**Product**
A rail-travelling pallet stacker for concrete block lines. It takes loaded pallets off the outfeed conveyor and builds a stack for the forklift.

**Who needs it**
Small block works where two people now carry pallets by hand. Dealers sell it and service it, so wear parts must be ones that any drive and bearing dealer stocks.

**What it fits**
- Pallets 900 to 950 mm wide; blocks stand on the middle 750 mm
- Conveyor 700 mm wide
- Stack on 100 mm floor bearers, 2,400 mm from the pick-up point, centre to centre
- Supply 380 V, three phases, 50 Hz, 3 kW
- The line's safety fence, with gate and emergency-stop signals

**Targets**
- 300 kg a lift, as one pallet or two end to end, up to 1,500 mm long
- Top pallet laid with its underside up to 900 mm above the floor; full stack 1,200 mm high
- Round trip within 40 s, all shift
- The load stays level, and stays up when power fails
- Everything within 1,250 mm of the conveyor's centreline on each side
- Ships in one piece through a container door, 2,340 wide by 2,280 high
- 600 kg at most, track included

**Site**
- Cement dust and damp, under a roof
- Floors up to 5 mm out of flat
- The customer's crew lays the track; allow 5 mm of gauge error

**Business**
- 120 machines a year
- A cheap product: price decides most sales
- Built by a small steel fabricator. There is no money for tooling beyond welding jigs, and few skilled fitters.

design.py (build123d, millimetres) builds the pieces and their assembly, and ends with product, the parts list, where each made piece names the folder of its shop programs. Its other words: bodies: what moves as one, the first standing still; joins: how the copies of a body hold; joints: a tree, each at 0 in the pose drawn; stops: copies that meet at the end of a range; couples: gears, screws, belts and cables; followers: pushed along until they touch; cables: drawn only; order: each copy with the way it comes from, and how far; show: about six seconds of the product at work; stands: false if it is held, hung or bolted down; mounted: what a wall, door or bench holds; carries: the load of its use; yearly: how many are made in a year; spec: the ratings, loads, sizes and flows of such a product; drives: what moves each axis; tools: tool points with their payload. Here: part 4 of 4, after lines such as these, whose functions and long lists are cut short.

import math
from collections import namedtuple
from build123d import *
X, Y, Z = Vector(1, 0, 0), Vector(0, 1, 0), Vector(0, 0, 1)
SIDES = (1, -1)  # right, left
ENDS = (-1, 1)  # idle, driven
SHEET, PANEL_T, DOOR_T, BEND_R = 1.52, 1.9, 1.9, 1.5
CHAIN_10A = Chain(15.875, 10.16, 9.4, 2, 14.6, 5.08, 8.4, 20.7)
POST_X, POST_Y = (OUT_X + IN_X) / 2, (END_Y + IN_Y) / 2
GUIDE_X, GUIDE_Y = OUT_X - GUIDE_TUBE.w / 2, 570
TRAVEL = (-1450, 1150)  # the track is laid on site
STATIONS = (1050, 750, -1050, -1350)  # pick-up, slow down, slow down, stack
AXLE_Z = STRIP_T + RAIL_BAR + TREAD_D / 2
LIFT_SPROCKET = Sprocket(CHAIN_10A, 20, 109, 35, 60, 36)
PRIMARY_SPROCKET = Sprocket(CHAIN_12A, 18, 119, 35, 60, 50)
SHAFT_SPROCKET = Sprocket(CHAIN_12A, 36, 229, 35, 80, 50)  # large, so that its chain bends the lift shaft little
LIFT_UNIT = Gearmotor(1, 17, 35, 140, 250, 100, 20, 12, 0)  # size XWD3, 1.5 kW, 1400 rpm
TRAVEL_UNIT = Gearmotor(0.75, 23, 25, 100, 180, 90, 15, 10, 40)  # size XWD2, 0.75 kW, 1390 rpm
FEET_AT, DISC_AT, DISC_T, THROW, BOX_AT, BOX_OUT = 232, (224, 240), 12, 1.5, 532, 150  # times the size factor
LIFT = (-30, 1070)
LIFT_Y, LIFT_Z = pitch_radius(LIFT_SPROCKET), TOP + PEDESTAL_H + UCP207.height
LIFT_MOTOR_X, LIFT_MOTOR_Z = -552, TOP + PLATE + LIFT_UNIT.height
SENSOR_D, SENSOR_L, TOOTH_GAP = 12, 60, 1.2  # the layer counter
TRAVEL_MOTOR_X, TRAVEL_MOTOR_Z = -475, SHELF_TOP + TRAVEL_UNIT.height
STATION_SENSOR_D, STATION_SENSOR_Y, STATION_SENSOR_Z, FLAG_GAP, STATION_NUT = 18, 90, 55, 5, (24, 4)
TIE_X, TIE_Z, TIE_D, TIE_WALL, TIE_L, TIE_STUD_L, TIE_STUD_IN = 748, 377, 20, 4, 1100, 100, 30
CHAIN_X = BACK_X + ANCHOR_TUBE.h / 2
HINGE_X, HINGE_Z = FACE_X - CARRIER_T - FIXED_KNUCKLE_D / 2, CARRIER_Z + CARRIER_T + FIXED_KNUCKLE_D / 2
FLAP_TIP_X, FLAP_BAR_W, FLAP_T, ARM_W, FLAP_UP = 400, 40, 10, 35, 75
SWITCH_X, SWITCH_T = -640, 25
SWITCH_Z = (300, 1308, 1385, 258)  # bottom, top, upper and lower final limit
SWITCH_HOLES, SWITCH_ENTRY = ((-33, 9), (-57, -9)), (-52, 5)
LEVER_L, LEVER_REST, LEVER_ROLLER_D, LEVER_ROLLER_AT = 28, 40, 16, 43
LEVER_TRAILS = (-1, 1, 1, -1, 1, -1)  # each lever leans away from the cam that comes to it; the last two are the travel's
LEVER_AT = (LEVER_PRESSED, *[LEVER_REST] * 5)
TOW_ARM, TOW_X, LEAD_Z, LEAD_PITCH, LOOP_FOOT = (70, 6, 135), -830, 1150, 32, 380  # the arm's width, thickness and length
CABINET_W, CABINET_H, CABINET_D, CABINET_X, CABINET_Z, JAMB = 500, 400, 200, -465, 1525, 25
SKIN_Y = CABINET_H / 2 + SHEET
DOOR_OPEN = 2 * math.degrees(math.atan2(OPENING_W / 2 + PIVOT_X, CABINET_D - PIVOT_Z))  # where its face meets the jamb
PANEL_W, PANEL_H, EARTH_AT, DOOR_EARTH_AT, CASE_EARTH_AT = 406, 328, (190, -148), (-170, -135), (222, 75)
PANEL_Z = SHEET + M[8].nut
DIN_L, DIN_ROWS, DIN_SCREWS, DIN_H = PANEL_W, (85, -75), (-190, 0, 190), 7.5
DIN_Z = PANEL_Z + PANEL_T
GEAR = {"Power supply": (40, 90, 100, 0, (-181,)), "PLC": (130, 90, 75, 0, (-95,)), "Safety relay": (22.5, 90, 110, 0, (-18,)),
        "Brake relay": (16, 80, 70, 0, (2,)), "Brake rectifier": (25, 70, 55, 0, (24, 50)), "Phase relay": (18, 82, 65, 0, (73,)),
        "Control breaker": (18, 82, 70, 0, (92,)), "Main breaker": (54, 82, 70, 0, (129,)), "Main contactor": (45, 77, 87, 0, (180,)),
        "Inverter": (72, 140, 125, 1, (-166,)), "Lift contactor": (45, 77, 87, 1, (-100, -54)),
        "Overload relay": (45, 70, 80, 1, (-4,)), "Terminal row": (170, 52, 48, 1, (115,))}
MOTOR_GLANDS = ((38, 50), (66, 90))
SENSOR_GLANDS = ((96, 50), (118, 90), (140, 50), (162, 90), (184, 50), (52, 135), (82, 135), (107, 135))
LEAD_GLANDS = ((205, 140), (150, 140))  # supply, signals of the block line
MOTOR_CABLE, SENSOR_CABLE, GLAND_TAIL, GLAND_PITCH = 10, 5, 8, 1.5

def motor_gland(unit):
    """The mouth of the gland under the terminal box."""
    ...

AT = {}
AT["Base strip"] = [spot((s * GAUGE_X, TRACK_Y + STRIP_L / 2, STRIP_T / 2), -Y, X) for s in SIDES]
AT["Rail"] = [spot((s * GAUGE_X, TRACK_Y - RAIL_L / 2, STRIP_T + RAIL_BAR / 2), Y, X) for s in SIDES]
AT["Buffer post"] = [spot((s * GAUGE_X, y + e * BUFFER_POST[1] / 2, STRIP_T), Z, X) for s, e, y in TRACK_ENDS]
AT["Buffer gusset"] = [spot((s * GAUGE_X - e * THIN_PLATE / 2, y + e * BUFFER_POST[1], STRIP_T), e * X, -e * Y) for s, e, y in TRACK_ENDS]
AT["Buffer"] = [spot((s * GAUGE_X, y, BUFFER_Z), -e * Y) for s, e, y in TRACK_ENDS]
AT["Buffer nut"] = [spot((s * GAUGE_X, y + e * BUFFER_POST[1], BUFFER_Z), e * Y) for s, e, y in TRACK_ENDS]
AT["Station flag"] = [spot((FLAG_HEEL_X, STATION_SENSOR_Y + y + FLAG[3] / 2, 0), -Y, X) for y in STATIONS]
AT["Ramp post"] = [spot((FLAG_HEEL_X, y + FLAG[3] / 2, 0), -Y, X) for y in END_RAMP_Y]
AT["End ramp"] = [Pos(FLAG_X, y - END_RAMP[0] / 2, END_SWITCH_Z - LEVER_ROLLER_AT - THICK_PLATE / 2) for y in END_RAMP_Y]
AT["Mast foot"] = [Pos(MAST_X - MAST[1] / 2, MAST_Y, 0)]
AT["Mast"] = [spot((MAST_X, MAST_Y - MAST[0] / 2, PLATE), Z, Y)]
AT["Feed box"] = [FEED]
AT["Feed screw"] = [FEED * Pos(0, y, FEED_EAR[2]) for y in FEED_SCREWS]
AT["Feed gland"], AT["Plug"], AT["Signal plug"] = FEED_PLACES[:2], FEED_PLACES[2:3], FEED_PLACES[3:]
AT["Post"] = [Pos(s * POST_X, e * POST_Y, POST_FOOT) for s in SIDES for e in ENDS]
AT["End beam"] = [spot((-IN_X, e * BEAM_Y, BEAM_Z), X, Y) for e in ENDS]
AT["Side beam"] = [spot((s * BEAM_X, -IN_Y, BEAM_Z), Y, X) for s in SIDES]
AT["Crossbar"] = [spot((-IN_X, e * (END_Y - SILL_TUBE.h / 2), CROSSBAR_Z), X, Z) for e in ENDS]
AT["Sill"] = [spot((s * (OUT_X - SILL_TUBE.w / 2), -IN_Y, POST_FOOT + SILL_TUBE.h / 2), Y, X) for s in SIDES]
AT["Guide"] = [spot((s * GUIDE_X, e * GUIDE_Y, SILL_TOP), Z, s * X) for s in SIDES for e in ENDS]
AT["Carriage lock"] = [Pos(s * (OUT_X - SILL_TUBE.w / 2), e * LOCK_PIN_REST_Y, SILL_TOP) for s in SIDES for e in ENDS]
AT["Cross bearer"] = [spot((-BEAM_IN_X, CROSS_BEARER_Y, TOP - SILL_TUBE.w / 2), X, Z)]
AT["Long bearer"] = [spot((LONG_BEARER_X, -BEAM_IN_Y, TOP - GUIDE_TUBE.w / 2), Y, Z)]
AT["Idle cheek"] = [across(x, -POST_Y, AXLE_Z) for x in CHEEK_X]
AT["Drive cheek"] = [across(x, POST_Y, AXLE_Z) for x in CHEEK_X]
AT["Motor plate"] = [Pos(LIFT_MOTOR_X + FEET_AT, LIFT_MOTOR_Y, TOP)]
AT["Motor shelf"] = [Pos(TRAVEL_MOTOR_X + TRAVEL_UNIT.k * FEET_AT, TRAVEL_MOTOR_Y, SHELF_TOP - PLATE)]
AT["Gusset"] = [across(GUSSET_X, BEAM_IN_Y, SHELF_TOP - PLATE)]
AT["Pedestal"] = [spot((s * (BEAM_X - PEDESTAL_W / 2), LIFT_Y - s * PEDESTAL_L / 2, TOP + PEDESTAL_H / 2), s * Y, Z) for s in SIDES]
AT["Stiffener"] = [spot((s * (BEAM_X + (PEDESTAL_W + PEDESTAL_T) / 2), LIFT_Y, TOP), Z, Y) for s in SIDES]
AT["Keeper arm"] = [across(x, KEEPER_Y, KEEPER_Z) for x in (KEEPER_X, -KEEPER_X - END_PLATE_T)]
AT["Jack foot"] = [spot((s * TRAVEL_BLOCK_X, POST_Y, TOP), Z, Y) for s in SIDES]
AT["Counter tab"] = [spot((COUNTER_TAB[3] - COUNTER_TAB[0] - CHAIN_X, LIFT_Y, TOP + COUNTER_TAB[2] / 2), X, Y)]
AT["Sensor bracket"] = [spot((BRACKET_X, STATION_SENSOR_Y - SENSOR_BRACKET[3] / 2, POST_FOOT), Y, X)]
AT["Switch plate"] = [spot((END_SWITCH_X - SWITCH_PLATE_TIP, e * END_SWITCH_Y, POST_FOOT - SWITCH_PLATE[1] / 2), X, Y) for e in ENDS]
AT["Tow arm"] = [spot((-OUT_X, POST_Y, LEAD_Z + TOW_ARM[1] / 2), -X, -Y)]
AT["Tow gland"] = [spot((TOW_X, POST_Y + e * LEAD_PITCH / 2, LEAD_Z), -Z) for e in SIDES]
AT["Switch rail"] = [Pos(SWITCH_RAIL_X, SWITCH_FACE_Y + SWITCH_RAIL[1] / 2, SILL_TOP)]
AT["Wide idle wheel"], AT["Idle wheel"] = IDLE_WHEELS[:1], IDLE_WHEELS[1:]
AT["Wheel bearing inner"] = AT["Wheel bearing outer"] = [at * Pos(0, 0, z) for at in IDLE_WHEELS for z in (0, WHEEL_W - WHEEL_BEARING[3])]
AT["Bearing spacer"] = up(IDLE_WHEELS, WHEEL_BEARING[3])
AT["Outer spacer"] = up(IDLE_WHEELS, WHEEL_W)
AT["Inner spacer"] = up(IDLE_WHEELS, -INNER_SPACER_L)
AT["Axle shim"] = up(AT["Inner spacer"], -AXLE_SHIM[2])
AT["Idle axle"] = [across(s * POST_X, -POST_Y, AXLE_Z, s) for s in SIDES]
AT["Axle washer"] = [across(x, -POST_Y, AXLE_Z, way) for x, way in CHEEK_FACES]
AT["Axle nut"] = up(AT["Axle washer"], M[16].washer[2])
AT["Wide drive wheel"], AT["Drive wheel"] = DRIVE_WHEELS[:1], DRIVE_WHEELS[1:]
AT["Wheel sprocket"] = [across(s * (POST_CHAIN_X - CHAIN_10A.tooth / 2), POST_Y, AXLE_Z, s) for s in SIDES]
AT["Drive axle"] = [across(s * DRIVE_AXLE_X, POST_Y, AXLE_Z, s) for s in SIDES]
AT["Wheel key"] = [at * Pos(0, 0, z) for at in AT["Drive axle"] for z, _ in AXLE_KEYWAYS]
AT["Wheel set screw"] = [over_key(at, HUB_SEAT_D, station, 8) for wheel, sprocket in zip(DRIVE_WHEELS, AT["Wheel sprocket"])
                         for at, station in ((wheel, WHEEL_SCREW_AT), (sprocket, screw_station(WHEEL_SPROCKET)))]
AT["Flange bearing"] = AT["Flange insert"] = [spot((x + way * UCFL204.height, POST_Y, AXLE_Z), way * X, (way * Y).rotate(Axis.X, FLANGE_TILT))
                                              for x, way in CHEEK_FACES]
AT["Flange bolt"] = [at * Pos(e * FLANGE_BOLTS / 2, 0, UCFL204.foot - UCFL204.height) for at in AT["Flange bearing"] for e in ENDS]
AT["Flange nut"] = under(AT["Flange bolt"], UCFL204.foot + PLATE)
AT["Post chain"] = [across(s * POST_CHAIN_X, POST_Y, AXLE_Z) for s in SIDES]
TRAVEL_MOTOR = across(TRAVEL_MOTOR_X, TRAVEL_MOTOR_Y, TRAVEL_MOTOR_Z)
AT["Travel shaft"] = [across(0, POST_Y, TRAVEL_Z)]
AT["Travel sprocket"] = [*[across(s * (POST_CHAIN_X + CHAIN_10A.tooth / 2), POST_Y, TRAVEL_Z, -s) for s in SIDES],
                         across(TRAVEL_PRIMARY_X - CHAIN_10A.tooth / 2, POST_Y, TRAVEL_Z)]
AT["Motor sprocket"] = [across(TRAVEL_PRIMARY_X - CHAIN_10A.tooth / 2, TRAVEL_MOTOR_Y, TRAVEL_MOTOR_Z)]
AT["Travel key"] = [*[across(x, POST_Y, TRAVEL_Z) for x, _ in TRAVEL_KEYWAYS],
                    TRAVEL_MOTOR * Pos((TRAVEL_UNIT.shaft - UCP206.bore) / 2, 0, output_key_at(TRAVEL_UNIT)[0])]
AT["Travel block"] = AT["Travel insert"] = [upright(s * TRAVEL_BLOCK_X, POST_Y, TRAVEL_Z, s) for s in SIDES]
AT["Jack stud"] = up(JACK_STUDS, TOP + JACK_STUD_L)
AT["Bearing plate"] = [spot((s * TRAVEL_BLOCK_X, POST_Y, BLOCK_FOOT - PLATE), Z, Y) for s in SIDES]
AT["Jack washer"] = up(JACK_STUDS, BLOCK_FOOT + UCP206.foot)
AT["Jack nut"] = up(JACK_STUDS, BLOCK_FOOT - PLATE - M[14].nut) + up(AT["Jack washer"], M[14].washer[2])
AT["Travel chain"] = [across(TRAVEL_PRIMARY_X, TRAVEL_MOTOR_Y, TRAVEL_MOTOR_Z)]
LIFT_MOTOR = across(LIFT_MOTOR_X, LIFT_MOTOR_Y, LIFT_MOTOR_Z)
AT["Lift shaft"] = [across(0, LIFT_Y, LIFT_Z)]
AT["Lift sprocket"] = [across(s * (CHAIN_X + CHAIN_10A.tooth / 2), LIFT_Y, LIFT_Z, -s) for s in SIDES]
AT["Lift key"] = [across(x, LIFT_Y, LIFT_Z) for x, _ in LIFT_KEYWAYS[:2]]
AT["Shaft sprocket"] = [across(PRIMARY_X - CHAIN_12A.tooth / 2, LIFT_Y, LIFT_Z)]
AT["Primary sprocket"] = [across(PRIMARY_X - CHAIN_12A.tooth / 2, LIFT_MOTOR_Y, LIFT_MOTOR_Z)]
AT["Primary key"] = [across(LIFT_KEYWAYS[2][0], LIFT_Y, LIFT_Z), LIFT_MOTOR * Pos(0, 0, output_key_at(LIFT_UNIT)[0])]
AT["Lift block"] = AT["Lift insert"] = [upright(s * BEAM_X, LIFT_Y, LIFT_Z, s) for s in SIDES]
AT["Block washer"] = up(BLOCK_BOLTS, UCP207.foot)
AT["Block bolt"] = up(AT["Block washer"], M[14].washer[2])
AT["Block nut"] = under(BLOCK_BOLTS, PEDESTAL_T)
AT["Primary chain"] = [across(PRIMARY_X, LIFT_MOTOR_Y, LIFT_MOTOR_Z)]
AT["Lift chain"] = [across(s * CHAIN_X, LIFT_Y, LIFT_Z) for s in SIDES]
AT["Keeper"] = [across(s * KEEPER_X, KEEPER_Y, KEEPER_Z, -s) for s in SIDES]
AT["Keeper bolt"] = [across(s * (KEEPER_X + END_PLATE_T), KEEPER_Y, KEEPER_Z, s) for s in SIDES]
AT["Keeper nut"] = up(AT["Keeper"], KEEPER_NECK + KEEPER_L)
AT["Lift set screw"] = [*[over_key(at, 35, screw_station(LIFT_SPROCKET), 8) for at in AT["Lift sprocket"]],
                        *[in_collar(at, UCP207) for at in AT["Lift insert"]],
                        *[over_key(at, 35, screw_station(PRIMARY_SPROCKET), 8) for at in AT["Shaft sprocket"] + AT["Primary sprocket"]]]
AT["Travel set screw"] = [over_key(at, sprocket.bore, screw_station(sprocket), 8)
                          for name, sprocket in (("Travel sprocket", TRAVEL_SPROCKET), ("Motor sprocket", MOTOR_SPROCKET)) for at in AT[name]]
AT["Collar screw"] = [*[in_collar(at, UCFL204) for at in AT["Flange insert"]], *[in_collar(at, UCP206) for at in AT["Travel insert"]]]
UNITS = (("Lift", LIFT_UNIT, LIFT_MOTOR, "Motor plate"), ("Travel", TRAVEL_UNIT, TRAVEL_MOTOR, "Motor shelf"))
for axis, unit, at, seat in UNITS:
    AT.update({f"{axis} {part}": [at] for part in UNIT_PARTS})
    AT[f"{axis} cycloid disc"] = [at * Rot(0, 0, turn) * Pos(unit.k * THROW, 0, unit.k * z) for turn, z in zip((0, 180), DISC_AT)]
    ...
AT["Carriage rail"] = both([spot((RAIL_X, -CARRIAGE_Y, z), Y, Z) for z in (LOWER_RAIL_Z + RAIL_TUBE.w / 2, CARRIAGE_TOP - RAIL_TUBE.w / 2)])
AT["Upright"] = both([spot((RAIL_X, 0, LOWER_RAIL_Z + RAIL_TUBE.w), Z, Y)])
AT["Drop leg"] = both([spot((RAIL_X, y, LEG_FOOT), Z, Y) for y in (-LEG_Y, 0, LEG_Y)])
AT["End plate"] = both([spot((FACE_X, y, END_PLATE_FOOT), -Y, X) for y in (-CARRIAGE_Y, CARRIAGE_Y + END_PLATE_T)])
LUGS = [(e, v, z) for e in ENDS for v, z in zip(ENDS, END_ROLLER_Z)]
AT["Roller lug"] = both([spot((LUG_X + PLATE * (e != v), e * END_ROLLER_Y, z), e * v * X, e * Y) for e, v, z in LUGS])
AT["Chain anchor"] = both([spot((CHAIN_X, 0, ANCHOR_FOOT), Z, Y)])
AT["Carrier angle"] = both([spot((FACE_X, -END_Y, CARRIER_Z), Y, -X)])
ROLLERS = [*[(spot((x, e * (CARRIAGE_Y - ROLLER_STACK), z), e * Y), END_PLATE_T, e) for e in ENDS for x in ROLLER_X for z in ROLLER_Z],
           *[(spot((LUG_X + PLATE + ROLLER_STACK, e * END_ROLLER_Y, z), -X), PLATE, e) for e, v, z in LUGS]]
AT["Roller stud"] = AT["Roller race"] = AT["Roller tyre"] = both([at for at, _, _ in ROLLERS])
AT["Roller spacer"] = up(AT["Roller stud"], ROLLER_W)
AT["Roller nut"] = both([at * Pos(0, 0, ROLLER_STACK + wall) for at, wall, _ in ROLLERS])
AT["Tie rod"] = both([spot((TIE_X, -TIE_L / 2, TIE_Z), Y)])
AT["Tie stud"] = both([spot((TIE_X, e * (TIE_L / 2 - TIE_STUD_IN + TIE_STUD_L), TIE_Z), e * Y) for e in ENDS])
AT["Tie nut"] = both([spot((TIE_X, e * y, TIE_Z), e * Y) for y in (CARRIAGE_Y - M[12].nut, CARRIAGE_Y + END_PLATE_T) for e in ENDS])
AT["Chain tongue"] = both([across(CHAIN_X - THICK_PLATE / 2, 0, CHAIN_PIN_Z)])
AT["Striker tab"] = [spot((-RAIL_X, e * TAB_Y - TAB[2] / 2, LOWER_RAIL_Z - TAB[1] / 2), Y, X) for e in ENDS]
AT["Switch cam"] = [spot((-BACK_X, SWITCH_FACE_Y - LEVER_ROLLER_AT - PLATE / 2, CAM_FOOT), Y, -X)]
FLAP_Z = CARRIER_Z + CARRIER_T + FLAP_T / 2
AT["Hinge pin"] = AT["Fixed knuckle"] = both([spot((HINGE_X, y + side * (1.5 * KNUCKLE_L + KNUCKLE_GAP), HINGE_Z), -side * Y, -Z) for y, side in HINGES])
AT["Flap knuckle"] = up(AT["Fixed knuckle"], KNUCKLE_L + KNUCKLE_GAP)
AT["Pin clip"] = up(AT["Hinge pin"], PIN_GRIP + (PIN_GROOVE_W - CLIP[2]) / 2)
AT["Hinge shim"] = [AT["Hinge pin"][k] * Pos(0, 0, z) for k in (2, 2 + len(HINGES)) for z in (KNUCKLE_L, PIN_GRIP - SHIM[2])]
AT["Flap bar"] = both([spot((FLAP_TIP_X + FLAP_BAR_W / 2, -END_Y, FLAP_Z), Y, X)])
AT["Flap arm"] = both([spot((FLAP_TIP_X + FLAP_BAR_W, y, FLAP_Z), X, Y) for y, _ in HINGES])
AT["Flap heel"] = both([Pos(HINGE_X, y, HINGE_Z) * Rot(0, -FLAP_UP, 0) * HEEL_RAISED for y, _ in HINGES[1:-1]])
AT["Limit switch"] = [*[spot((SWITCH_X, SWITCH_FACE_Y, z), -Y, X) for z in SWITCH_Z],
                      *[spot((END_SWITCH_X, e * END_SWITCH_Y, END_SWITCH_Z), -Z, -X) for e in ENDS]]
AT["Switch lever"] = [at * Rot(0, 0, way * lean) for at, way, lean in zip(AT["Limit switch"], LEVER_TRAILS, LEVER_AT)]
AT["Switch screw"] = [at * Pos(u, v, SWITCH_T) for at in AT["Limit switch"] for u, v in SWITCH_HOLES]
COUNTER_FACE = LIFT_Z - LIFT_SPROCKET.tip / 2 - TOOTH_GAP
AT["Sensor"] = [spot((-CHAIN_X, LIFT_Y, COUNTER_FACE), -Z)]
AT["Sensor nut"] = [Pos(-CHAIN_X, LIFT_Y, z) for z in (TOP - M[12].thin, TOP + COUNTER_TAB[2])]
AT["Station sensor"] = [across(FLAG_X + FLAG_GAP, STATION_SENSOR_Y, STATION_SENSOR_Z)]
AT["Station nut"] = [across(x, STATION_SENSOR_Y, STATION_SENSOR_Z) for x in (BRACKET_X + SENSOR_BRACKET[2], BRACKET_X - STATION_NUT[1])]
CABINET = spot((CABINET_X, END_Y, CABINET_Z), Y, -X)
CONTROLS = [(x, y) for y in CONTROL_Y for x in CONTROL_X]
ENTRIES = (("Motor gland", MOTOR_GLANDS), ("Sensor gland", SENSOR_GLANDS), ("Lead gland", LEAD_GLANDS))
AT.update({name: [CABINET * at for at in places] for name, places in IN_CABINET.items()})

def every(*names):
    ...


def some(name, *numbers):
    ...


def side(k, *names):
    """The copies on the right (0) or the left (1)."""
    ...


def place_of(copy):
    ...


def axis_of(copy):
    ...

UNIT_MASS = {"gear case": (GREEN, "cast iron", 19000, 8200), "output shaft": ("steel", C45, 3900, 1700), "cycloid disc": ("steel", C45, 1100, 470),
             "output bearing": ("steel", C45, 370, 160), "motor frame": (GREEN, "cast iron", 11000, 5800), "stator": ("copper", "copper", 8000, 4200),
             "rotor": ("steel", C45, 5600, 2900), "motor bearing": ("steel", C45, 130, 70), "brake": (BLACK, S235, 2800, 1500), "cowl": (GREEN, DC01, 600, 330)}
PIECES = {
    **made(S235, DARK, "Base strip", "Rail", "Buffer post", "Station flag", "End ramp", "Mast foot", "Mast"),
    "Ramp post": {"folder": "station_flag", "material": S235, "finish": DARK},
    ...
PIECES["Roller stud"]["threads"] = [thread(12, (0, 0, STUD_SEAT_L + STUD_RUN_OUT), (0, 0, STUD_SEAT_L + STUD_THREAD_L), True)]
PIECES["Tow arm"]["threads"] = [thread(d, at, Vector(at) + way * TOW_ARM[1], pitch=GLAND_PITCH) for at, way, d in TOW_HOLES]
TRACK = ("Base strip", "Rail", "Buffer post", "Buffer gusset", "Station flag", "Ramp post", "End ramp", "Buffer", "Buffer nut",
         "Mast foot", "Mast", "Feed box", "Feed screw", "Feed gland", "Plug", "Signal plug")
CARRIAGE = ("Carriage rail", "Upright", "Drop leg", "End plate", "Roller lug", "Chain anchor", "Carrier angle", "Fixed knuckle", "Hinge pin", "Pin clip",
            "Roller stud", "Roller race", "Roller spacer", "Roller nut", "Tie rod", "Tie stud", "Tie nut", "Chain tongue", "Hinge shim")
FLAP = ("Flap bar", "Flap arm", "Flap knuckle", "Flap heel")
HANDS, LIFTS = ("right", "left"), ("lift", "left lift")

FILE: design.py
LEVERS = ("bottom switch", "top switch", "overtravel switch", "lower limit", "stack end limit", "pick-up end limit")
LEVER_CAMS = ["Switch cam-1"] * len(SWITCH_Z) + every("End ramp")
IDLE, DRIVEN = every("Wide idle wheel", "Idle wheel"), every("Wide drive wheel", "Drive wheel")
DOOR_CONTROLS = ["Stop button-1", "Start button-1", "Selector-1", "Selector-2", "Emergency stop-1", "Release selector-1"]
MOVING = {
    "lift shaft": every("Lift shaft", "Lift sprocket", "Lift key", "Lift insert") + ["Shaft sprocket-1", "Primary key-1"] + some("Lift set screw", 1, 2, 3, 4, 5),
    "lift output": ["Lift output shaft-1", "Primary sprocket-1", "Primary key-2", "Lift set screw-6"],
    "travel shaft": every("Travel shaft", "Travel insert") + some("Collar screw", 5, 6)
    + [copy for name in ("Travel sprocket", "Travel key", "Travel set screw") for copy in some(name, 1, 2, 3)],
    "travel output": ["Travel output shaft-1", "Motor sprocket-1", "Travel key-4", "Travel set screw-4"],
    "door": every("Door", "Door stud", "Door gasket", "Lock body", "Lock nut", "Contact block") + DOOR_CONTROLS + ["Earth nut-2"],
    "door lock": every("Lock barrel", "Lock cam", "Lock screw"),
    **{name: [copy] for name, copy in zip(LEVERS, every("Switch lever"))},
}
for k, hand in enumerate(HANDS):
    MOVING[f"{hand} carriage"] = side(k, *CARRIAGE) + (every("Striker tab", "Switch cam") if k else [])
    MOVING[f"{hand} flap"] = side(k, *FLAP)
    MOVING[f"{hand} idle wheel"] = [IDLE[k], *side(k, "Wheel bearing outer")]
    MOVING[f"{hand} drive wheel"] = ([DRIVEN[k]] + side(k, "Drive axle", "Wheel sprocket", "Wheel key", "Wheel set screw", "Flange insert")
                                     + some("Collar screw", 2 * k + 1, 2 * k + 2))
    MOVING.update({f"{hand} roller {n + 1}": [copy] for n, copy in enumerate(side(k, "Roller tyre"))})
for axis, *_ in UNITS:
    MOVING[f"{axis.lower()} rotor"] = [f"{axis} rotor-1"]
    MOVING.update({f"{axis.lower()} disc {n}": [f"{axis} cycloid disc-{n}"] for n in (1, 2)})
TAKEN = {*every(*TRACK), *[copy for copies in MOVING.values() for copy in copies]}
BODIES = {"track": every(*TRACK), "gantry": [copy for copy in every(*AT) if copy not in TAKEN], **MOVING}


# ---------------------------------------------------------------- joints and what couples them
def hinge(body, on, way, **more):
    return {"name": body, "type": "hinge", "on": on, "moves": body, "at": list(place_of(BODIES[body][0]).position), "axis": list(way), **more}


def couple(follows, drive, follower, driver, **how):
    return {"follows": follows, "drive": drive, "between": [follower, driver], **how}


JOINTS = [
    {"name": "travel", "type": "slide", "on": "track", "moves": "gantry", "at": [0, 0, AXLE_Z], "axis": list(Y), "range": list(TRAVEL), "lifts_off": True},
    {"name": "lift", "type": "slide", "on": "gantry", "moves": "right carriage", "at": [GUIDE_X, 0, TIE_Z], "axis": list(Z), "range": list(LIFT)},
    {"name": "left lift", "type": "slide", "on": "gantry", "moves": "left carriage", "at": [-GUIDE_X, 0, TIE_Z], "axis": list(Z), "range": list(LIFT)},
    *[hinge(body, "gantry", X) for body in ("lift shaft", "lift output", "lift rotor", "travel shaft", "travel output", "travel rotor")],
    *[hinge(f"{axis} disc {n}", f"{axis} rotor", X) for axis in ("lift", "travel") for n in (1, 2)],
    *[hinge(f"{hand} {kind} wheel", "gantry", X) for hand in HANDS for kind in ("drive", "idle")],
    *[hinge(body, "gantry", way * axis_of(BODIES[body][0]), range=[round(LEVER_REST - lean, 1), round(LEVER_REST + 45 - lean, 1)])
      for body, way, lean in zip(LEVERS, LEVER_TRAILS, LEVER_AT)],
    hinge("door", "gantry", -Z, at=list(place_of("Pivot washer-1").position), range=[0, DOOR_OPEN], holds_by="hand"),
    hinge("door lock", "door", -Y, range=[0, 90], holds_by="hand"),
]
LIFT_PER_TURN = LIFT_SPROCKET.teeth * CHAIN_10A.pitch
COUPLES = [
    couple("lift shaft", "lift", "Lift sprocket-1", "Chain tongue-1", belt="Lift chain-1", ratio=-360 / LIFT_PER_TURN),
    couple("left lift", "lift shaft", "Chain tongue-2", "Lift sprocket-2", belt="Lift chain-2", ratio=-LIFT_PER_TURN / 360),
    couple("lift output", "lift shaft", "Primary sprocket-1", "Shaft sprocket-1", belt="Primary chain-1", ratio=SHAFT_SPROCKET.teeth / PRIMARY_SPROCKET.teeth),
    couple("right drive wheel", "travel", DRIVEN[0], "Rail-1", friction=True),
    couple("travel shaft", "right drive wheel", "Travel sprocket-1", "Wheel sprocket-1", belt="Post chain-1", ratio=1),
    couple("left drive wheel", "travel shaft", "Wheel sprocket-2", "Travel sprocket-2", belt="Post chain-2", ratio=1),
    couple("travel output", "travel shaft", "Motor sprocket-1", "Travel sprocket-3", belt="Travel chain-1", ratio=1),
]
for axis, unit, *_ in UNITS:
    rotor = f"{axis.lower()} rotor"
    COUPLES.append(couple(rotor, f"{axis.lower()} output", f"{axis} rotor-1", f"{axis} output shaft-1", ratio=-unit.ratio, unit=True))
    COUPLES += [couple(f"{axis.lower()} disc {n}", rotor, f"{axis} cycloid disc-{n}", f"{axis} rotor-1", ratio=-1 - 1 / unit.ratio, unit=True) for n in (1, 2)]
STOPS = [{"joint": "travel", "at": end, "between": [f"Post-{n}", f"Buffer-{n}"]} for n, end in enumerate(TRAVEL, 1)]
STOPS += [{"joint": "lift", "at": LIFT[0], "between": ["Roller lug-1", "Sill-1"]}, {"joint": "lift", "at": LIFT[1], "between": ["Roller lug-2", "Side beam-1"]},
          *[{"joint": "door", "at": at, "between": ["Door-1", "Cabinet shell-1"]} for at in (0, DOOR_OPEN)]]

for k, (hand, s) in enumerate(zip(HANDS, SIDES)):
    JOINTS.append(hinge(f"{hand} flap", f"{hand} carriage", s * Y, at=[s * HINGE_X, 0, HINGE_Z], range=[0, FLAP_UP], holds_by="load"))
    STOPS += [{"joint": f"{hand} flap", "at": at, "between": [copy, f"Carrier angle-{k + 1}"]}
              for at, name in ((0, "Flap arm"), (FLAP_UP, "Flap heel")) for copy in side(k, name)]
    COUPLES.append(couple(f"{hand} idle wheel", "travel", IDLE[k], f"Rail-{k + 1}", friction=True))
    for n, (tyre, (_, _, e)) in enumerate(zip(side(k, "Roller tyre"), ROLLERS)):
        JOINTS.append(hinge(f"{hand} roller {n + 1}", f"{hand} carriage", axis_of(tyre)))
        COUPLES.append(couple(f"{hand} roller {n + 1}", LIFTS[k], tyre, side(k, "Guide")[s * e > 0], friction=True))


# ---------------------------------------------------------------- joins; welds are MIG fillets, stitched along the rails
def joined(how, ones, others):
    """Each of the first with each of the second."""
    return [[a, b, how] for a in ones for b in others]


def paired(how, ones, others):
    return [[a, b, how] for a, b in zip(ones, others)]


JOINS = [
    *paired("weld", every("Rail"), every("Base strip")), *joined("weld", every("Station flag", "Ramp post"), ["Base strip-2"]),
    *paired("weld", every("End ramp"), every("Ramp post")), *paired("weld", every("Buffer gusset"), every("Buffer post")), ["Mast-1", "Mast foot-1", "weld"],
    *[join for n in (1, 2) for join in joined("weld", [f"End beam-{n}", f"Crossbar-{n}"], some("Post", n, n + 2))],
    *joined("weld", ["Cross bearer-1"], every("Side beam")), *joined("weld", ["Long bearer-1"], ["End beam-1", "Cross bearer-1"]),
    *joined("weld", ["Motor plate-1"], every("Long bearer", "Cross bearer")), *joined("weld", every("Motor shelf", "Gusset", "Jack foot"), ["End beam-2"]),
    ["Gusset-1", "Motor shelf-1", "weld"], ["Counter tab-1", "Side beam-2", "weld"], ["Tow arm-1", "Post-4", "weld"],
    *joined("weld", every("Sensor bracket", "Switch plate"), ["Sill-2"]),
    *joined("weld", ["Switch rail-1"], ["Sill-2", "Side beam-2"]), *paired("weld", every("Cabinet stud"), ["Crossbar-2", "End beam-2"] * 2),
    *joined("weld", every("Striker tab", "Switch cam"), ["Carriage rail-3"]),
    *paired("weld", every("Flap arm"), every("Flap knuckle")),
    *joined("press", every("Earth stud", "DIN nut"), ["Mounting panel-1"]), ["Door stud-1", "Door-1", "weld"], ["Case stud-1", "Cabinet shell-1", "weld"],
    ["Door gasket-1", "Door-1", "glue"], *joined("glue", every("Louvre filter"), ["Cabinet shell-1"]),
    *paired("clamp", every("Contact block"), DOOR_CONTROLS),
    *[[copy, f"DIN rail-{row[3] + 1}", "snap"] for name, row in GEAR.items() for copy in every(name)],
]
for k in (0, 1):
    JOINS += [
        *joined("weld", side(k, "Buffer post"), side(k, "Base strip", "Rail")), *joined("weld", side(k, "Buffer gusset"), side(k, "Base strip")),
        *joined("weld", side(k, "Side beam", "Sill"), side(k, "Post")), *joined("weld", side(k, "Guide"), side(k, "Side beam", "Sill")),
        *joined("weld", side(k, "Idle cheek"), side(k, "Post")[:1]), *joined("weld", side(k, "Drive cheek"), side(k, "Post")[1:]),
        *joined("weld", side(k, "Pedestal", "Stiffener", "Keeper arm"), side(k, "Side beam")), *paired("weld", side(k, "Stiffener"), side(k, "Pedestal")),
        *joined("weld", side(k, "Jack stud"), side(k, "Jack foot")), *joined("press", side(k, "Wheel bearing outer"), [IDLE[k]]),
        *joined("snap", side(k, "Carriage lock"), side(k, "Sill")),
        *joined("weld", side(k, "Upright", "End plate"), side(k, "Carriage rail")),
        *joined("weld", side(k, "Drop leg"), [side(k, "Carriage rail")[0], *side(k, "Carrier angle")]),
        *joined("weld", side(k, "Chain anchor"), side(k, "Carriage rail")[1:] + side(k, "Chain tongue")),
        *paired("weld", side(k, "Roller lug"), [copy for copy in side(k, "End plate") for _ in ENDS]),
        *joined("weld", side(k, "Fixed knuckle"), side(k, "Carrier angle")), *joined("weld", side(k, "Tie stud"), side(k, "Tie rod")),
        *joined("weld", side(k, "Flap arm"), side(k, "Flap bar")), *paired("weld", side(k, "Flap heel"), side(k, "Flap knuckle")[1:]),
    ]


# ---------------------------------------------------------------- order of assembly
def put(copies, way=None, travel=100):
    step = {"put": [copies] if isinstance(copies, str) else copies}
    return step if way is None else {**step, "from": [round(v, 6) for v in way], "travel": travel}


def axial(copies, travel, sense=1):
    """Each copy along its own axis."""
    return [put(copy, sense * axis_of(copy), travel) for copy in copies]


def group(name, *steps):
    return {"group": name, "steps": list(steps)}


def moved(copies, *path):
    return {**put(copies), "path": [[round(v, 6) for v in move] for move in path]}


def frame_steps():
    steps = [put(every("Post"))]
    for k, s in enumerate(SIDES):
        steps += [put(side(k, "Sill", "Side beam"), s * X, 150), put(side(k, "Guide"), s * X)]
    steps += [put([f"End beam-{n + 1}", f"Crossbar-{n + 1}"], e * Y, 150) for n, e in enumerate(ENDS)]
    return [*steps, put("Cross bearer-1", Z), put("Long bearer-1", Z), put(every("Idle cheek", "Drive cheek"), -Z, 200),
            put(every("Motor plate", "Motor shelf", "Pedestal", "Keeper arm", "Jack foot", "Counter tab"), Z), put(every("Stiffener", "Jack stud"), Z),
            put(every("Gusset", "Sensor bracket", "Switch plate"), -Z, 120), put(every("Switch rail", "Tow arm"), -X), put(every("Cabinet stud"), Y)]


def carriage_steps(k):
    s, hand = SIDES[k], HANDS[k]
    lower, upper = side(k, "Carriage rail")
    steps = [put(lower), put(side(k, "Drop leg"), -Z), put(side(k, "Upright"), Z), put(upper, Z), put(side(k, "End plate"), s * X, 250),
             put(f"@{hand} anchor", s * X), *[put(copy, s * e * Y) for copy, (e, _, _) in zip(side(k, "Roller lug"), LUGS)],
             put(side(k, "Carrier angle"), -s * X)]
    if k:
        steps += [put(every("Striker tab"), -Z), put("Switch cam-1", -X)]
    flap = group(f"{hand} flap", put(side(k, "Flap bar")), put(side(k, "Flap arm"), s * X), put(side(k, "Flap knuckle"), s * X), put(side(k, "Flap heel"), Z))
    anchor = group(f"{hand} anchor", put(side(k, "Chain anchor")), put(side(k, "Chain tongue"), -Z, 130))
    # The flap is its own jig: the fixed knuckles are welded beside its knuckles, with one rod through all ten
    return [flap, anchor, group(f"{hand} carriage weldment", *steps),
            group(f"{hand} carriage", put(f"@{hand} carriage weldment"), put(f"@{hand} flap", -s * X, 150), put(side(k, "Fixed knuckle"), Z, 60),
                  put(side(k, "Hinge shim")[0], Z, 50), *axial(side(k, "Hinge pin"), 110, -1), *axial(side(k, "Hinge shim")[1:], 20),
                  put(side(k, "Pin clip"), Z, 50))]


def roller_steps(k):
    steps = []
    for stud, race, tyre, spacer, nut in zip(*[side(k, f"Roller {part}") for part in ("stud", "race", "tyre", "spacer", "nut")]):
        way, outward, endward = axis_of(stud), SIDES[k] * X, math.copysign(1, place_of(stud).position.Y) * Y
        steps += [moved(copies, -back * way, 200 * outward) for copies, back in ((spacer, 65), ([race, tyre], 65), (stud, 90))]
        steps.append(moved(nut, 30 * way, 200 * outward) if abs(way.Y) > 0.5 else moved(nut, 300 * way, 400 * endward))
    return steps


def tie_steps(k):
    return [group(f"{HANDS[k]} tie", put(side(k, "Tie rod")), *axial(side(k, "Tie stud"), 50), *axial(side(k, "Tie nut")[:2], 50)),
            put(f"@{HANDS[k]} tie", SIDES[k] * X), *axial(side(k, "Tie nut")[2:], 30)]


def wheel_steps(k):
    s, hand, n = SIDES[k], HANDS[k], k + 1
    inner, outer = side(k, "Wheel bearing inner"), side(k, "Wheel bearing outer")
    return [group(f"{hand} idle wheel", put(IDLE[k]), put([inner[0], outer[0]], -s * X, 30), put(f"Bearing spacer-{n}", s * X, 50), put([inner[1], outer[1]], s * X, 30)),
            put(f"@{hand} idle wheel", -Y, 150), put(side(k, "Outer spacer", "Inner spacer"), -Y), put(f"Axle shim-{n}", -Y),
            put(f"Idle axle-{n}", s * X, 200), *axial(side(k, "Axle washer", "Axle nut"), 30),
            group(f"{hand} drive axle", put(f"Drive axle-{n}"), put(side(k, "Wheel key"), Y, 20)),
            put(DRIVEN[k], Y, 150), put(f"Wheel sprocket-{n}", Y, 150), put(f"@{hand} drive axle", s * X, 220), put(side(k, "Wheel set screw"), Y, 60),
            *[put([block, insert], axis_of(block), 50) for block, insert in zip(side(k, "Flange bearing"), side(k, "Flange insert"))],
            *[put(nut, math.copysign(1, place_of(nut).position.Y - POST_Y) * Y, 50) for nut in side(k, "Flange nut")],
            *axial(side(k, "Flange bolt") + some("Collar screw", 2 * k + 1, 2 * k + 2), 40)]


def gearmotor_steps(axis, key, sprocket, screw):
    parts = every(*[f"{axis} {part}" for part in UNIT_MASS])
    return [group(f"{axis} gearmotor", put(parts), put(key, Y, 20), put(sprocket, -X, 70), put(screw, Y, 20)), put(f"@{axis} gearmotor", Z, 200),
            put(every(f"{axis} foot bolt"), Z, 55), put(every(f"{axis} foot washer"), -Z, 30), put(every(f"{axis} foot nut"), -Z, 30)]


DRIVE_STEPS = [
    put("Sensor nut-1", -Z, 20), put("Sensor-1", -Z, 60), put("Sensor nut-2", Z, 50),
    put("Station nut-1", -Z, 60), put("Station sensor-1", -X, 70), put("Station nut-2", -X, 50),
    group("lift shaft", put("Lift shaft-1"), put("Primary key-1", Y, 20), put("Shaft sprocket-1", -X, 220), put(every("Lift key"), Y, 20),
          *axial(every("Lift sprocket"), 140, -1), *[put(side(k, "Lift block", "Lift insert"), s * X, 60) for k, s in enumerate(SIDES)],
          *axial(some("Lift set screw", 1, 2, 3, 4, 5), 30)),
    put("@lift shaft", Z, 200), put(every("Block washer"), Z, 30), put(every("Block bolt"), Z, 60),
    *[moved(copy, -19.5 * Z, 50 * e * Y) for copy, e in zip(every("Block nut"), ENDS * 2)],
    group("travel shaft", put("Travel shaft-1"), put("Travel key-3", Y, 20), put("Travel sprocket-3", -X, 260),
          *[put(side(k, "Travel block", "Travel insert"), s * X, 170) for k, s in enumerate(SIDES)], put(some("Travel key", 1, 2), Y, 20),
          *axial(some("Travel sprocket", 1, 2), 90, -1), *axial(some("Travel set screw", 1, 2, 3) + some("Collar screw", 5, 6), 30)),
    put(some("Jack nut", 1, 2, 3, 4), Z), put(every("Bearing plate"), Z), put("@travel shaft", Z, 150), put(every("Jack washer"), Z, 50), put(some("Jack nut", 5, 6, 7, 8), Z, 50),
    *gearmotor_steps("Lift", "Primary key-2", "Primary sprocket-1", "Lift set screw-6"),
    *gearmotor_steps("Travel", "Travel key-4", "Motor sprocket-1", "Travel set screw-4"),
    *[{"put": [copy], "in_place": "threaded"} for copy in every("Primary chain", "Travel chain", "Post chain", "Lift chain")],
    put(every("Keeper"), Y, 60), *axial(every("Keeper bolt"), 60), *axial(every("Keeper nut"), 20),
    *[put(list(pair), axis_of(pair[0]), 50) for pair in zip(every("Limit switch"), every("Switch lever"))], *axial(every("Switch screw"), 40),
    put(every("Tow gland"), -Z, 30), put(every("Carriage lock"), Z, 100),
]
CABINET_STEPS = [
    group("cabinet case", put("Cabinet shell-1"), moved("Case stud-1", 80 * Z + 60 * X, 200 * Y),
          *[moved(copy, 100 * s * X, 200 * Y) for copy, s in zip(every("Louvre filter"), SIDES)]),
    group("panel", put("Mounting panel-1"), put(every("Earth stud", "DIN nut"), -Y, 20), put("Earth nut-1", Y, 20), put(every("DIN rail"), Y, 20), put(every("DIN screw"), Y, 20),
          put(every(*GEAR), Y, 30)),
    group("door", put("Door-1"), put("Door stud-1", -Y, 30), put("Door gasket-1", -Y, 30),
          put("Earth nut-2", -Y, 20), put(DOOR_CONTROLS, Y, 30), put(every("Contact block"), -Y, 30), put(every("Lock body", "Lock barrel"), Y, 30),
          put("Lock nut-1", -Y, 30), put("Lock cam-1", -Y, 20), put("Lock screw-1", -Y, 20)),
    put("@cabinet case", Y), moved("Earth nut-3", 30 * Z, 50 * Z + 60 * X, 200 * Y),
    *[step for entry, _ in ENTRIES for step in (put(every(entry), -Z, 30), moved(every(f"{entry} nut"), 30 * Z, 50 * Z + 60 * X, 200 * Y))],
    put(some("Cabinet nut", 1, 2, 3, 4), Y, 250), put("@panel", Y, 250), put(some("Cabinet nut", 5, 6, 7, 8), Y, 250),
    put("@door", Y), put(every("Pivot washer"), Y, 30), *axial(every("Pivot screw"), 50),
]
ORDER = [
    group("frame", *frame_steps()), *carriage_steps(0), *carriage_steps(1),
    group("gantry", put("@frame"), *wheel_steps(0), *wheel_steps(1),
          *[step for k, s in enumerate(SIDES) for step in (moved(f"@{HANDS[k]} carriage", -300 * s * X, -1900 * Y), *roller_steps(k), *tie_steps(k))],
          *DRIVE_STEPS, *CABINET_STEPS),
    put(every("Base strip")), put(every("Rail", "Station flag", "Ramp post"), Z), put(every("Buffer post", "End ramp"), Z), put(every("Buffer gusset"), Z),
    *axial(every("Buffer"), 60), *axial(every("Buffer nut"), 30),
    put("@gantry", Z, 300),
    put("Mast foot-1", Z), put("Mast-1", Z), put("Feed box-1", Z, 200), *axial(every("Feed screw", "Feed gland", "Plug", "Signal plug"), 30),
]


# ---------------------------------------------------------------- cables
def cable(d, finish, corners, last=0, body="door"):
    """A cable through these corners, rounded to 3.5 diameters; the last corners may lie on another body than the gantry."""
    corners = [Vector(p) for p in corners]
    legs = [b - a for a, b in zip(corners, corners[1:])]
    through = [(0, corners[0], legs[0])]
    for n, (before, after) in enumerate(zip(legs, legs[1:]), 1):
        cut = min(3.5 * d * math.tan(math.radians(before.get_angle(after)) / 2), 0.48 * before.length, 0.48 * after.length)
        if cut > 0.5:
            through += [(n, corners[n] - before.normalized() * cut, before), (n, corners[n] + after.normalized() * cut, after)]
    through.append((len(legs), corners[-1], legs[-1]))
    return {"d": d, "finish": finish,
            "through": [[body if n >= len(corners) - last else "gantry", [round(v, 1) for v in p], [round(v, 3) for v in way.normalized()]] for n, p, way in through]}


def inside(*points):
    return [(CABINET * Pos(p)).position for p in points]


def terminal(name, end, across=0, out=30, copy=0):
    """Where a wire enters the top (1) or the bottom (-1) of a device."""
    _, h, _, row, places = GEAR[name]
    return Vector(places[copy] + across, DIN_ROWS[row] + end * h / 2, DIN_Z + out)


def wire(d, finish, a, b, lane, *via):
    """From terminal to terminal along a lane between the rows; via: a side channel and a second lane."""
    middle = [(via[0], lane, a.Z), (via[0], via[1], b.Z), (b.X, via[1], b.Z)] if via else [(b.X, lane, b.Z)]
    return cable(d, finish, inside(a, (a.X, lane, a.Z), *middle, b))


def door_cable(n, start):
    """The cores to a control's contact block. They hang down beside the hinge, so that the door only twists them."""
    (x, y), lane, out = CONTROLS[n], 160 + 5.5 * (n % 3), CABINET_D - 15
    deep, low, entry = 110 + 6 * n, y - 55, y - 20
    return cable(5, CONTROL, inside(start, (start.X, lane, start.Z), (-190, lane, deep), (-232, lane, deep), (-232, low, deep + 10), (-200, low, out - 12 - 6 * (n % 2)),
                                    (x, low, out - 6 * (n % 2)), (x, entry, out)), 3)


def through_gland(x, z):
    start = terminal("Terminal row", -1, x - GEAR["Terminal row"][4][0], 28 if z < 70 else 34)
    return inside(start, (x, -122, start.Z), (x, -165, z), (x, -250 if z < 70 else -258, z))


def sensor_cable(n, finish, *rest):
    """From its gland, under the crossbar and up beside the left post."""
    start, lane, layer = through_gland(*SENSOR_GLANDS[n]), n % 5, 7 * (n // 5)
    x, y, low = -548 - 8 * lane, 833 - layer, start[-1] - layer * Z
    return cable(SENSOR_CABLE, finish, [*start[:-1], low, (x, 895, low.Z), (x, y, low.Z), (x, y, 1470), (-570 - 5 * lane, 800 - layer, 1600 - 6 * lane - layer), *rest])


def switch_entry(k, out=0):
    return (AT["Limit switch"][k] * Pos(*SWITCH_ENTRY, SWITCH_T + 8 + out)).position


def switch_cable(n, k, *run):
    """Sagging across to the guide, then down to its switch."""
    lane = min(n, 3)
    return sensor_cable(n, "#e8701a plastic", (-590, 750, 1630 - 7 * lane), (-612, 670, 1592 - 7 * lane), (-640, 575, 1630 - 6 * lane), (-648, 522, 1620 - 6 * lane),
                        (-672 - 8 * lane, 527, 1570), *run, switch_entry(k, 22), switch_entry(k))


def sill_cable(n, lane, end, *run):
    """Down the left post and along the sill, then under it to a sensor or switch."""
    x, z = -620 - 7 * lane, 132 + 7 * lane
    return sensor_cable(n, "#0c6bd0 plastic", (-594, 752, 1595 - 7 * lane), (x, 755, 1540), (x, 755, z), (-635, 690, z), (-635, end.Y + 60, z), (-635, end.Y, 70), *run, end)


def trailing_lead(n, *start):
    """From the cabinet through the tow arm's gland, down round the loop and up into the feed box."""
    x, z = LEAD_GLANDS[n]
    out, tow, feed = inside((x, -280 - 12 * n, z))[0], AT["Tow gland"][n].position, AT["Feed gland"][n].position
    return cable(MOTOR_CABLE, RUBBER, [*inside(*start), out, (tow.X, tow.Y, out.Z), tow, (tow.X, tow.Y, LOOP_FOOT), (feed.X, feed.Y, LOOP_FOOT),
                                       feed, feed + (GLAND_TAIL + 2) * Z], 3, "track")


def motor_cable(n, unit, at, *run):
    start, box = through_gland(*MOTOR_GLANDS[n]), at * motor_gland(unit)
    low = start[-1] - 8 * Z
    return cable(MOTOR_CABLE, RUBBER, [*start[:-1], low, (low.X, 830, low.Z), (low.X, 830, 1540), *run, (box * Pos(0, 0, 75)).position, box.position])


RUBBER, POWER, CONTROL, EARTH, NEUTRAL = "black rubber", "black plastic", "#2450c8 plastic", "#7fb81e plastic", "#6fb7e8 plastic"
(SUPPLY_X, SUPPLY_Z), (SIGNAL_X, SIGNAL_Z) = LEAD_GLANDS
SHEATH_END = GLAND_TAIL - SKIN_Y
LIFT_BOX_X, TRAVEL_BOX_X = LIFT_MOTOR_X + BOX_AT, TRAVEL_MOTOR_X + TRAVEL_UNIT.k * BOX_AT
# Supply rails: 380 V 3-phase + N + PE, 7 A, from the Plug through the feed box's lockable isolator, a trailing lead of 5 x 1.5 mm2, the main breaker (D16)
#   and the main contactor; 220 V, 1 A, through the control breaker; 24 V DC, 2.5 A, from the power supply, for the PLC, the relays, the coils,
#   the door's controls and the sensors; 99 V DC, 0.5 A, from each brake rectifier. Neutral and earth are shared out on the terminal row.
#   Panel, case and door have their own earth studs; the cabinet's studs bond the frame, and the feed box the mast.
# Lift motor, 3.7 A (22 A starting): the two interlocked lift contactors and the overload relay; 7 x 1.5 mm2 through Motor gland-1.
#   The contactors' coils are fed through the safety relay, the phase relay and the overload relay's contact 95-96, and then the PLC's outputs.
#   Its brake: Brake rectifier-1. The DC side runs through the contactors' contacts 13-14, side by side, so the brake bites 0.03 s after the motor is off.
# Travel motor, 2 A: the inverter; 7 x 1.5 mm2 through Motor gland-2. Its brake: Brake rectifier-2, with the brake relay in its DC side.
# Top and bottom switch, layer counter (lift sprocket's teeth), station sensor, overload trip, start, stop and two selectors: PLC inputs.
#   Switches and sensors have 4 x 0.5 mm2 through the sensor glands. If the count runs three teeth past the bottom switch's place, the PLC stops the lift.
# Each end limit of the travel opens the inverter's run input and the brake relay's coil for its own direction. Its second contact goes to the PLC:
#   after a power cut the gantry creeps to the pick-up end's limit, and counts its flags from there.
# Stop loop, two channels on the safety relay: the door's emergency stop, both final limits of the lift, and the fence's gate switch and emergency stops.
#   The relay drops the main contactor, and also the lift contactors' coils and the inverter's safe torque off: both brakes close.
#   It is reset from outside the fence, and only if the mirror contacts of all three contactors are closed.
#   Only while it is held, the release selector stands in for gate and final limits, for jogging; each final limit's second contact lies in the coil
#   of its own direction, so the lift can only leave it.
# Signal plug and trailing lead of 12 x 0.5 mm2: 24 V, 0 V, the outer stop loop (4), reset, start, stop, pallet present, conveyor hold, stack full.
# The chains are bare, so the track lies inside the block line's fence, and the mast in line with it.
CABLES = [
    trailing_lead(0, terminal("Main breaker", 1, 0, 35), terminal("Main breaker", 1, 0, 35) + 58 * Y, (226, 184, 45), (226, -50, 100), (SUPPLY_X, -140, SUPPLY_Z)),
    trailing_lead(1, terminal("Terminal row", -1, 36), terminal("Terminal row", -1, 36) - 40 * Y, (SIGNAL_X, -141, SIGNAL_Z)),
    cable(3, EARTH, inside((SUPPLY_X, SHEATH_END, SUPPLY_Z), (SUPPLY_X, -165, SUPPLY_Z - 6), (*EARTH_AT, 90), (*EARTH_AT, PANEL_Z + 16))),
    cable(3, EARTH, inside((EARTH_AT[0], EARTH_AT[1] + 3, PANEL_Z + 12), (EARTH_AT[0], -130, PANEL_Z + 12), (196, -115, DIN_Z + 15), terminal("Terminal row", -1, 81, 15))),
    wire(6, POWER, terminal("Main breaker", -1, 8), terminal("Main contactor", -1), 4),
    wire(3, POWER, terminal("Main breaker", -1, -18), terminal("Control breaker", -1), 22),
    wire(4, POWER, terminal("Control breaker", 1), terminal("Power supply", 1), 160),
    wire(3, POWER, terminal("Main contactor", 1, -8, 42), terminal("Brake rectifier", 1, 0, 34, 1), 148),
    wire(4, POWER, terminal("Main breaker", -1, -8, 45), terminal("Phase relay", -1, 0, 45), 28),
    cable(3, NEUTRAL, inside((SUPPLY_X, SHEATH_END, SUPPLY_Z), (SUPPLY_X - 6, -140, SUPPLY_Z), (172, -125, DIN_Z + 30), terminal("Terminal row", -1, 57))),
    *[wire(3, NEUTRAL, terminal("Terminal row", 1, 66 - 3 * k, 34), end, 26 - 3 * k)
      for k, end in enumerate((terminal("Power supply", -1, 12, 60), terminal("Brake rectifier", -1, 0, 34), terminal("Brake rectifier", -1, 0, 26, 1)))],
    *[cable(3, EARTH, inside((*EARTH_AT, PANEL_Z + 16), (*EARTH_AT, 40), (x, EARTH_AT[1], 40), (x, lane, end.Z), (end.X, lane, end.Z), end))
      for x, lane, end in ((210, 30, terminal("Power supply", -1, -12, 15)), (206, 16, terminal("Inverter", 1, -25, 15)))],
    cable(3, EARTH, inside((EARTH_AT[0] + 3, EARTH_AT[1], PANEL_Z + 13), (CASE_EARTH_AT[0], EARTH_AT[1], PANEL_Z + 13), (CASE_EARTH_AT[0], -160, CASE_EARTH_AT[1]),
                           (CASE_EARTH_AT[0], 16 - CABINET_H / 2, CASE_EARTH_AT[1]))),
    wire(5, CONTROL, terminal("Power supply", -1), terminal("PLC", -1, -55), 12),
    wire(6, POWER, terminal("Main contactor", 1, -8, 60), terminal("Inverter", 1, 0, 70), 164, 218, 35),
    wire(6, POWER, terminal("Main contactor", 1, 0, 48), terminal("Lift contactor", 1, -10, 55, 1), 164, 214, 8),
    wire(6, POWER, terminal("Lift contactor", 1, 8, 42, 1), terminal("Lift contactor", 1, 0, 42), 4),
    wire(6, POWER, terminal("Lift contactor", -1), terminal("Overload relay", -1, 8), -154),
    wire(6, POWER, terminal("Lift contactor", -1, 0, 45, 1), terminal("Overload relay", -1, -4, 45), -154),
    wire(6, POWER, terminal("Overload relay", 1, -6), terminal("Terminal row", 1, -77), 0),
    cable(6, POWER, inside(terminal("Inverter", -1, 10, 6), (-158, -186, DIN_Z + 6), (-30, -186, DIN_Z + 6), (20, -140, 112), (66, -20, 112), (66, -5, DIN_Z + 26), terminal("Terminal row", 1, -49, 26))),
    wire(3, POWER, terminal("Overload relay", 1, -16, 18), terminal("Brake rectifier", -1, -6, 18), 10),
    # The lift brake's plus through the contactors, and its minus
    wire(3, POWER, terminal("Brake rectifier", -1, 9, 40), terminal("Lift contactor", 1, 18, 64, 1), -22),
    wire(3, POWER, terminal("Lift contactor", 1, 14, 64, 1), terminal("Lift contactor", 1, 18, 64), -18),
    wire(3, POWER, terminal("Lift contactor", -1, 18, 64), terminal("Lift contactor", -1, 14, 64, 1), -132),
    wire(3, POWER, terminal("Lift contactor", -1, 18, 64, 1), terminal("Terminal row", -1, -82, 14), -136),
    wire(3, POWER, terminal("Brake rectifier", -1, 6, 18), terminal("Terminal row", 1, -66, 18), -10),
    # The travel brake's plus through its relay, and its minus
    wire(3, POWER, terminal("Brake rectifier", -1, -6, 36, 1), terminal("Brake relay", -1, 3, 36), 22),
    wire(3, POWER, terminal("Brake relay", -1, 3, 48), terminal("Terminal row", 1, -58, 34), -26),
    wire(3, POWER, terminal("Brake rectifier", -1, 6, 18, 1), terminal("Terminal row", 1, -38, 18), 10),
    # The safety relay: its supply, the loop, the main contactor with its mirror contact, the lift contactors' mirror contacts, safe torque off
    wire(4, CONTROL, terminal("Power supply", -1, 0, 74), terminal("Safety relay", -1, -7, 74), 22),
    wire(6, CONTROL, terminal("Safety relay", -1, 7, 60), terminal("Terminal row", 1, 5, 30), -6),
    wire(5, CONTROL, terminal("Safety relay", 1, 7, 56), terminal("Main contactor", 1, -17, 66), 156),
    wire(4, CONTROL, terminal("Safety relay", -1, -7, 52), terminal("Lift contactor", 1, -18, 34, 1), -10),
    wire(4, CONTROL, terminal("Safety relay", -1, 0, 84), terminal("Inverter", 1, 28, 84), 14),
    # The feed of the lift contactors' coils: safety relay, phase relay, overload relay, PLC
    wire(3, CONTROL, terminal("Safety relay", 1, 0, 24), terminal("Phase relay", 1, 0, 24), 144),
    wire(3, CONTROL, terminal("Phase relay", -1, 4, 12), terminal("Overload relay", 1, 16, 56), -18),
    wire(4, CONTROL, terminal("Overload relay", 1, 8, 56), terminal("PLC", -1, 20, 56), 4),
    # The lift's final limits in the coils, and the travel's end limits in the inverter's run inputs
    wire(4, CONTROL, terminal("Terminal row", 1, 40, 8), terminal("Lift contactor", 1, 10, 10), -26),
    wire(5, CONTROL, terminal("Terminal row", 1, 55, 20), terminal("Inverter", 1, 10, 8), 30),
    wire(5, CONTROL, terminal("PLC", -1, 55, 22), terminal("Brake relay", -1, -3, 22), 18),
    wire(5, CONTROL, terminal("PLC", -1, -5, 20), terminal("Lift contactor", 1, -17, 20), 0),
    wire(5, CONTROL, terminal("PLC", -1, 5, 20), terminal("Lift contactor", 1, -8, 20, 1), 0),
    wire(5, CONTROL, terminal("PLC", -1, -35, 45), terminal("Inverter", 1, 20, 45), 18),
    wire(5, CONTROL, terminal("PLC", -1, 35, 12), terminal("Terminal row", 1, 25, 12), -14),
    *[door_cable(n, terminal("PLC", 1, 8 * n - 56, 50)) for n in range(4)], *[door_cable(n, terminal("Safety relay", 1, 7 * n - 35, 80)) for n in (4, 5)],
    cable(3, EARTH, inside((EARTH_AT[0] - 3, EARTH_AT[1], PANEL_Z + 13), (150, -176, PANEL_Z + 7), (-228, -176, PANEL_Z + 7), (-228, -135, PANEL_Z + 7), (-228, -135, 140),
                           (-200, -145, 168), (*DOOR_EARTH_AT, 165), (*DOOR_EARTH_AT, CABINET_D - DOOR_T - 16)), 3),
    motor_cable(0, LIFT_UNIT, LIFT_MOTOR, (-560, 765, 1630), (-590, 715, 1790), (-680, 640, 1747), (-713, 250, 1747), (-713, -90, 1747), (-620, -200, 1770),
                (-570, -240, 1690), (LIFT_BOX_X - 80, -240, 1690), (LIFT_BOX_X, -232, 1755)),
    motor_cable(1, TRAVEL_UNIT, TRAVEL_MOTOR, (-505, 765, 1625), (-495, 755, 1765), (-420, 810, 1747), (TRAVEL_BOX_X, 810, 1750), (TRAVEL_BOX_X, 740, 1746), (TRAVEL_BOX_X, 670, 1722), (TRAVEL_BOX_X, 500, 1722)),
    switch_cable(0, 2, (-672, 527, 1480), switch_entry(2, 22) + 40 * Z),
    switch_cable(1, 1, (-680, 527, 1490), (-700, 478, 1440), (-700, 478, 1380)),
    switch_cable(2, 0, (-688, 527, 1500), (-708, 478, 1450), (-708, 478, 1270), (-692, 528, 1200), (-692, 528, 420), switch_entry(0, 22) + 40 * Z),
    switch_cable(5, 3, (-696, 527, 1510), (-715, 478, 1460), (-715, 478, 1270), (-699, 528, 1200), (-699, 528, 420), (-704, 472, 340)),

    sensor_cable(3, "#0c6bd0 plastic", (-592, 745, 1645), (-615, 690, 1690), (-615, 200, 1690), (-585, 140, 1690), (-585, 70, 1690), (-CHAIN_X, LIFT_Y, 1690),
                 (-CHAIN_X, LIFT_Y, COUNTER_FACE - SENSOR_L)),
    sill_cable(4, 1, AT["Station sensor"][0].position + SENSOR_L * X, (-690, STATION_SENSOR_Y, STATION_SENSOR_Z)),
    sill_cable(6, 2, switch_entry(4), switch_entry(4, 25)),
    sill_cable(7, 0, switch_entry(5), switch_entry(5, 25)),
]

PAYLOAD = 300
product = {
    "name": "Travelling pallet stacker for a concrete block line",
    "yearly": 120,
    "pieces": PIECES,
    "bodies": BODIES,
    "joins": JOINS,
    "joints": JOINTS,
    "stops": STOPS,
    "couples": COUPLES,
    "followers": [{"joint": name, "between": [copy, cam], "toward": -1} for name, copy, cam in zip(LEVERS, every("Switch lever"), LEVER_CAMS)],
    # Lift: 10.2 N m x 17 x 2 x 0.85 on a radius of 50.7 mm. Travel: 5.15 N m x 23 x 0.85 on a radius of 40 mm.
    # The driven wheels grip with 780 N, so the inverter ramps at 0.25 m/s2, which takes 260 N. A round trip with two pallets takes about 29 s.
    "drives": [{"joint": "lift", "by": ["Lift stator-1", "Lift rotor-1"], "rated": 5800, "peak": 11600, "speed": 218, "brake": True},
               {"joint": "travel", "by": ["Travel stator-1", "Travel rotor-1"], "rated": 2500, "peak": 3750, "speed": 250, "brake": True}],
    "tools": [{"on": copy, "at": [s * (FLAP_TIP_X + FLAP_BAR_W / 2), 0, FLAP_Z + FLAP_T / 2], "payload_kg": PAYLOAD / 2} for copy, s in zip(every("Flap bar"), SIDES)],
    "carries": [{"on": every("Flap bar"), "newtons": PAYLOAD * 9.81}],
    "cables": CABLES,
    "order": ORDER,
    "show": [{"move": {"travel": STATIONS[0], "door lock": 90}, "seconds": 1}, {"move": {"lift": 975}, "seconds": 1.2},
             {"move": {"travel": STATIONS[-1]}, "seconds": 1.6}, {"move": {"lift": 600}, "seconds": 0.6}, {"move": {"travel": 0}, "seconds": 1},
             {"move": {"lift": 200, "right flap": 60, "left flap": 60}, "seconds": 0.6}, {"move": {"lift": 0, "right flap": 0, "left flap": 0}, "seconds": 0.5}],
    "stands": False,
    "mounted": every("Base strip", "Mast foot"),
    "spec": {"grams": 530000, "volts": 380, "watts": 3000,
             "loads": [{"on": f"Buffer-{n}", "newtons": 2400, "way": list(e * Y)} for n, e in zip((1, 2), ENDS)]},  # a run-in at full speed
}
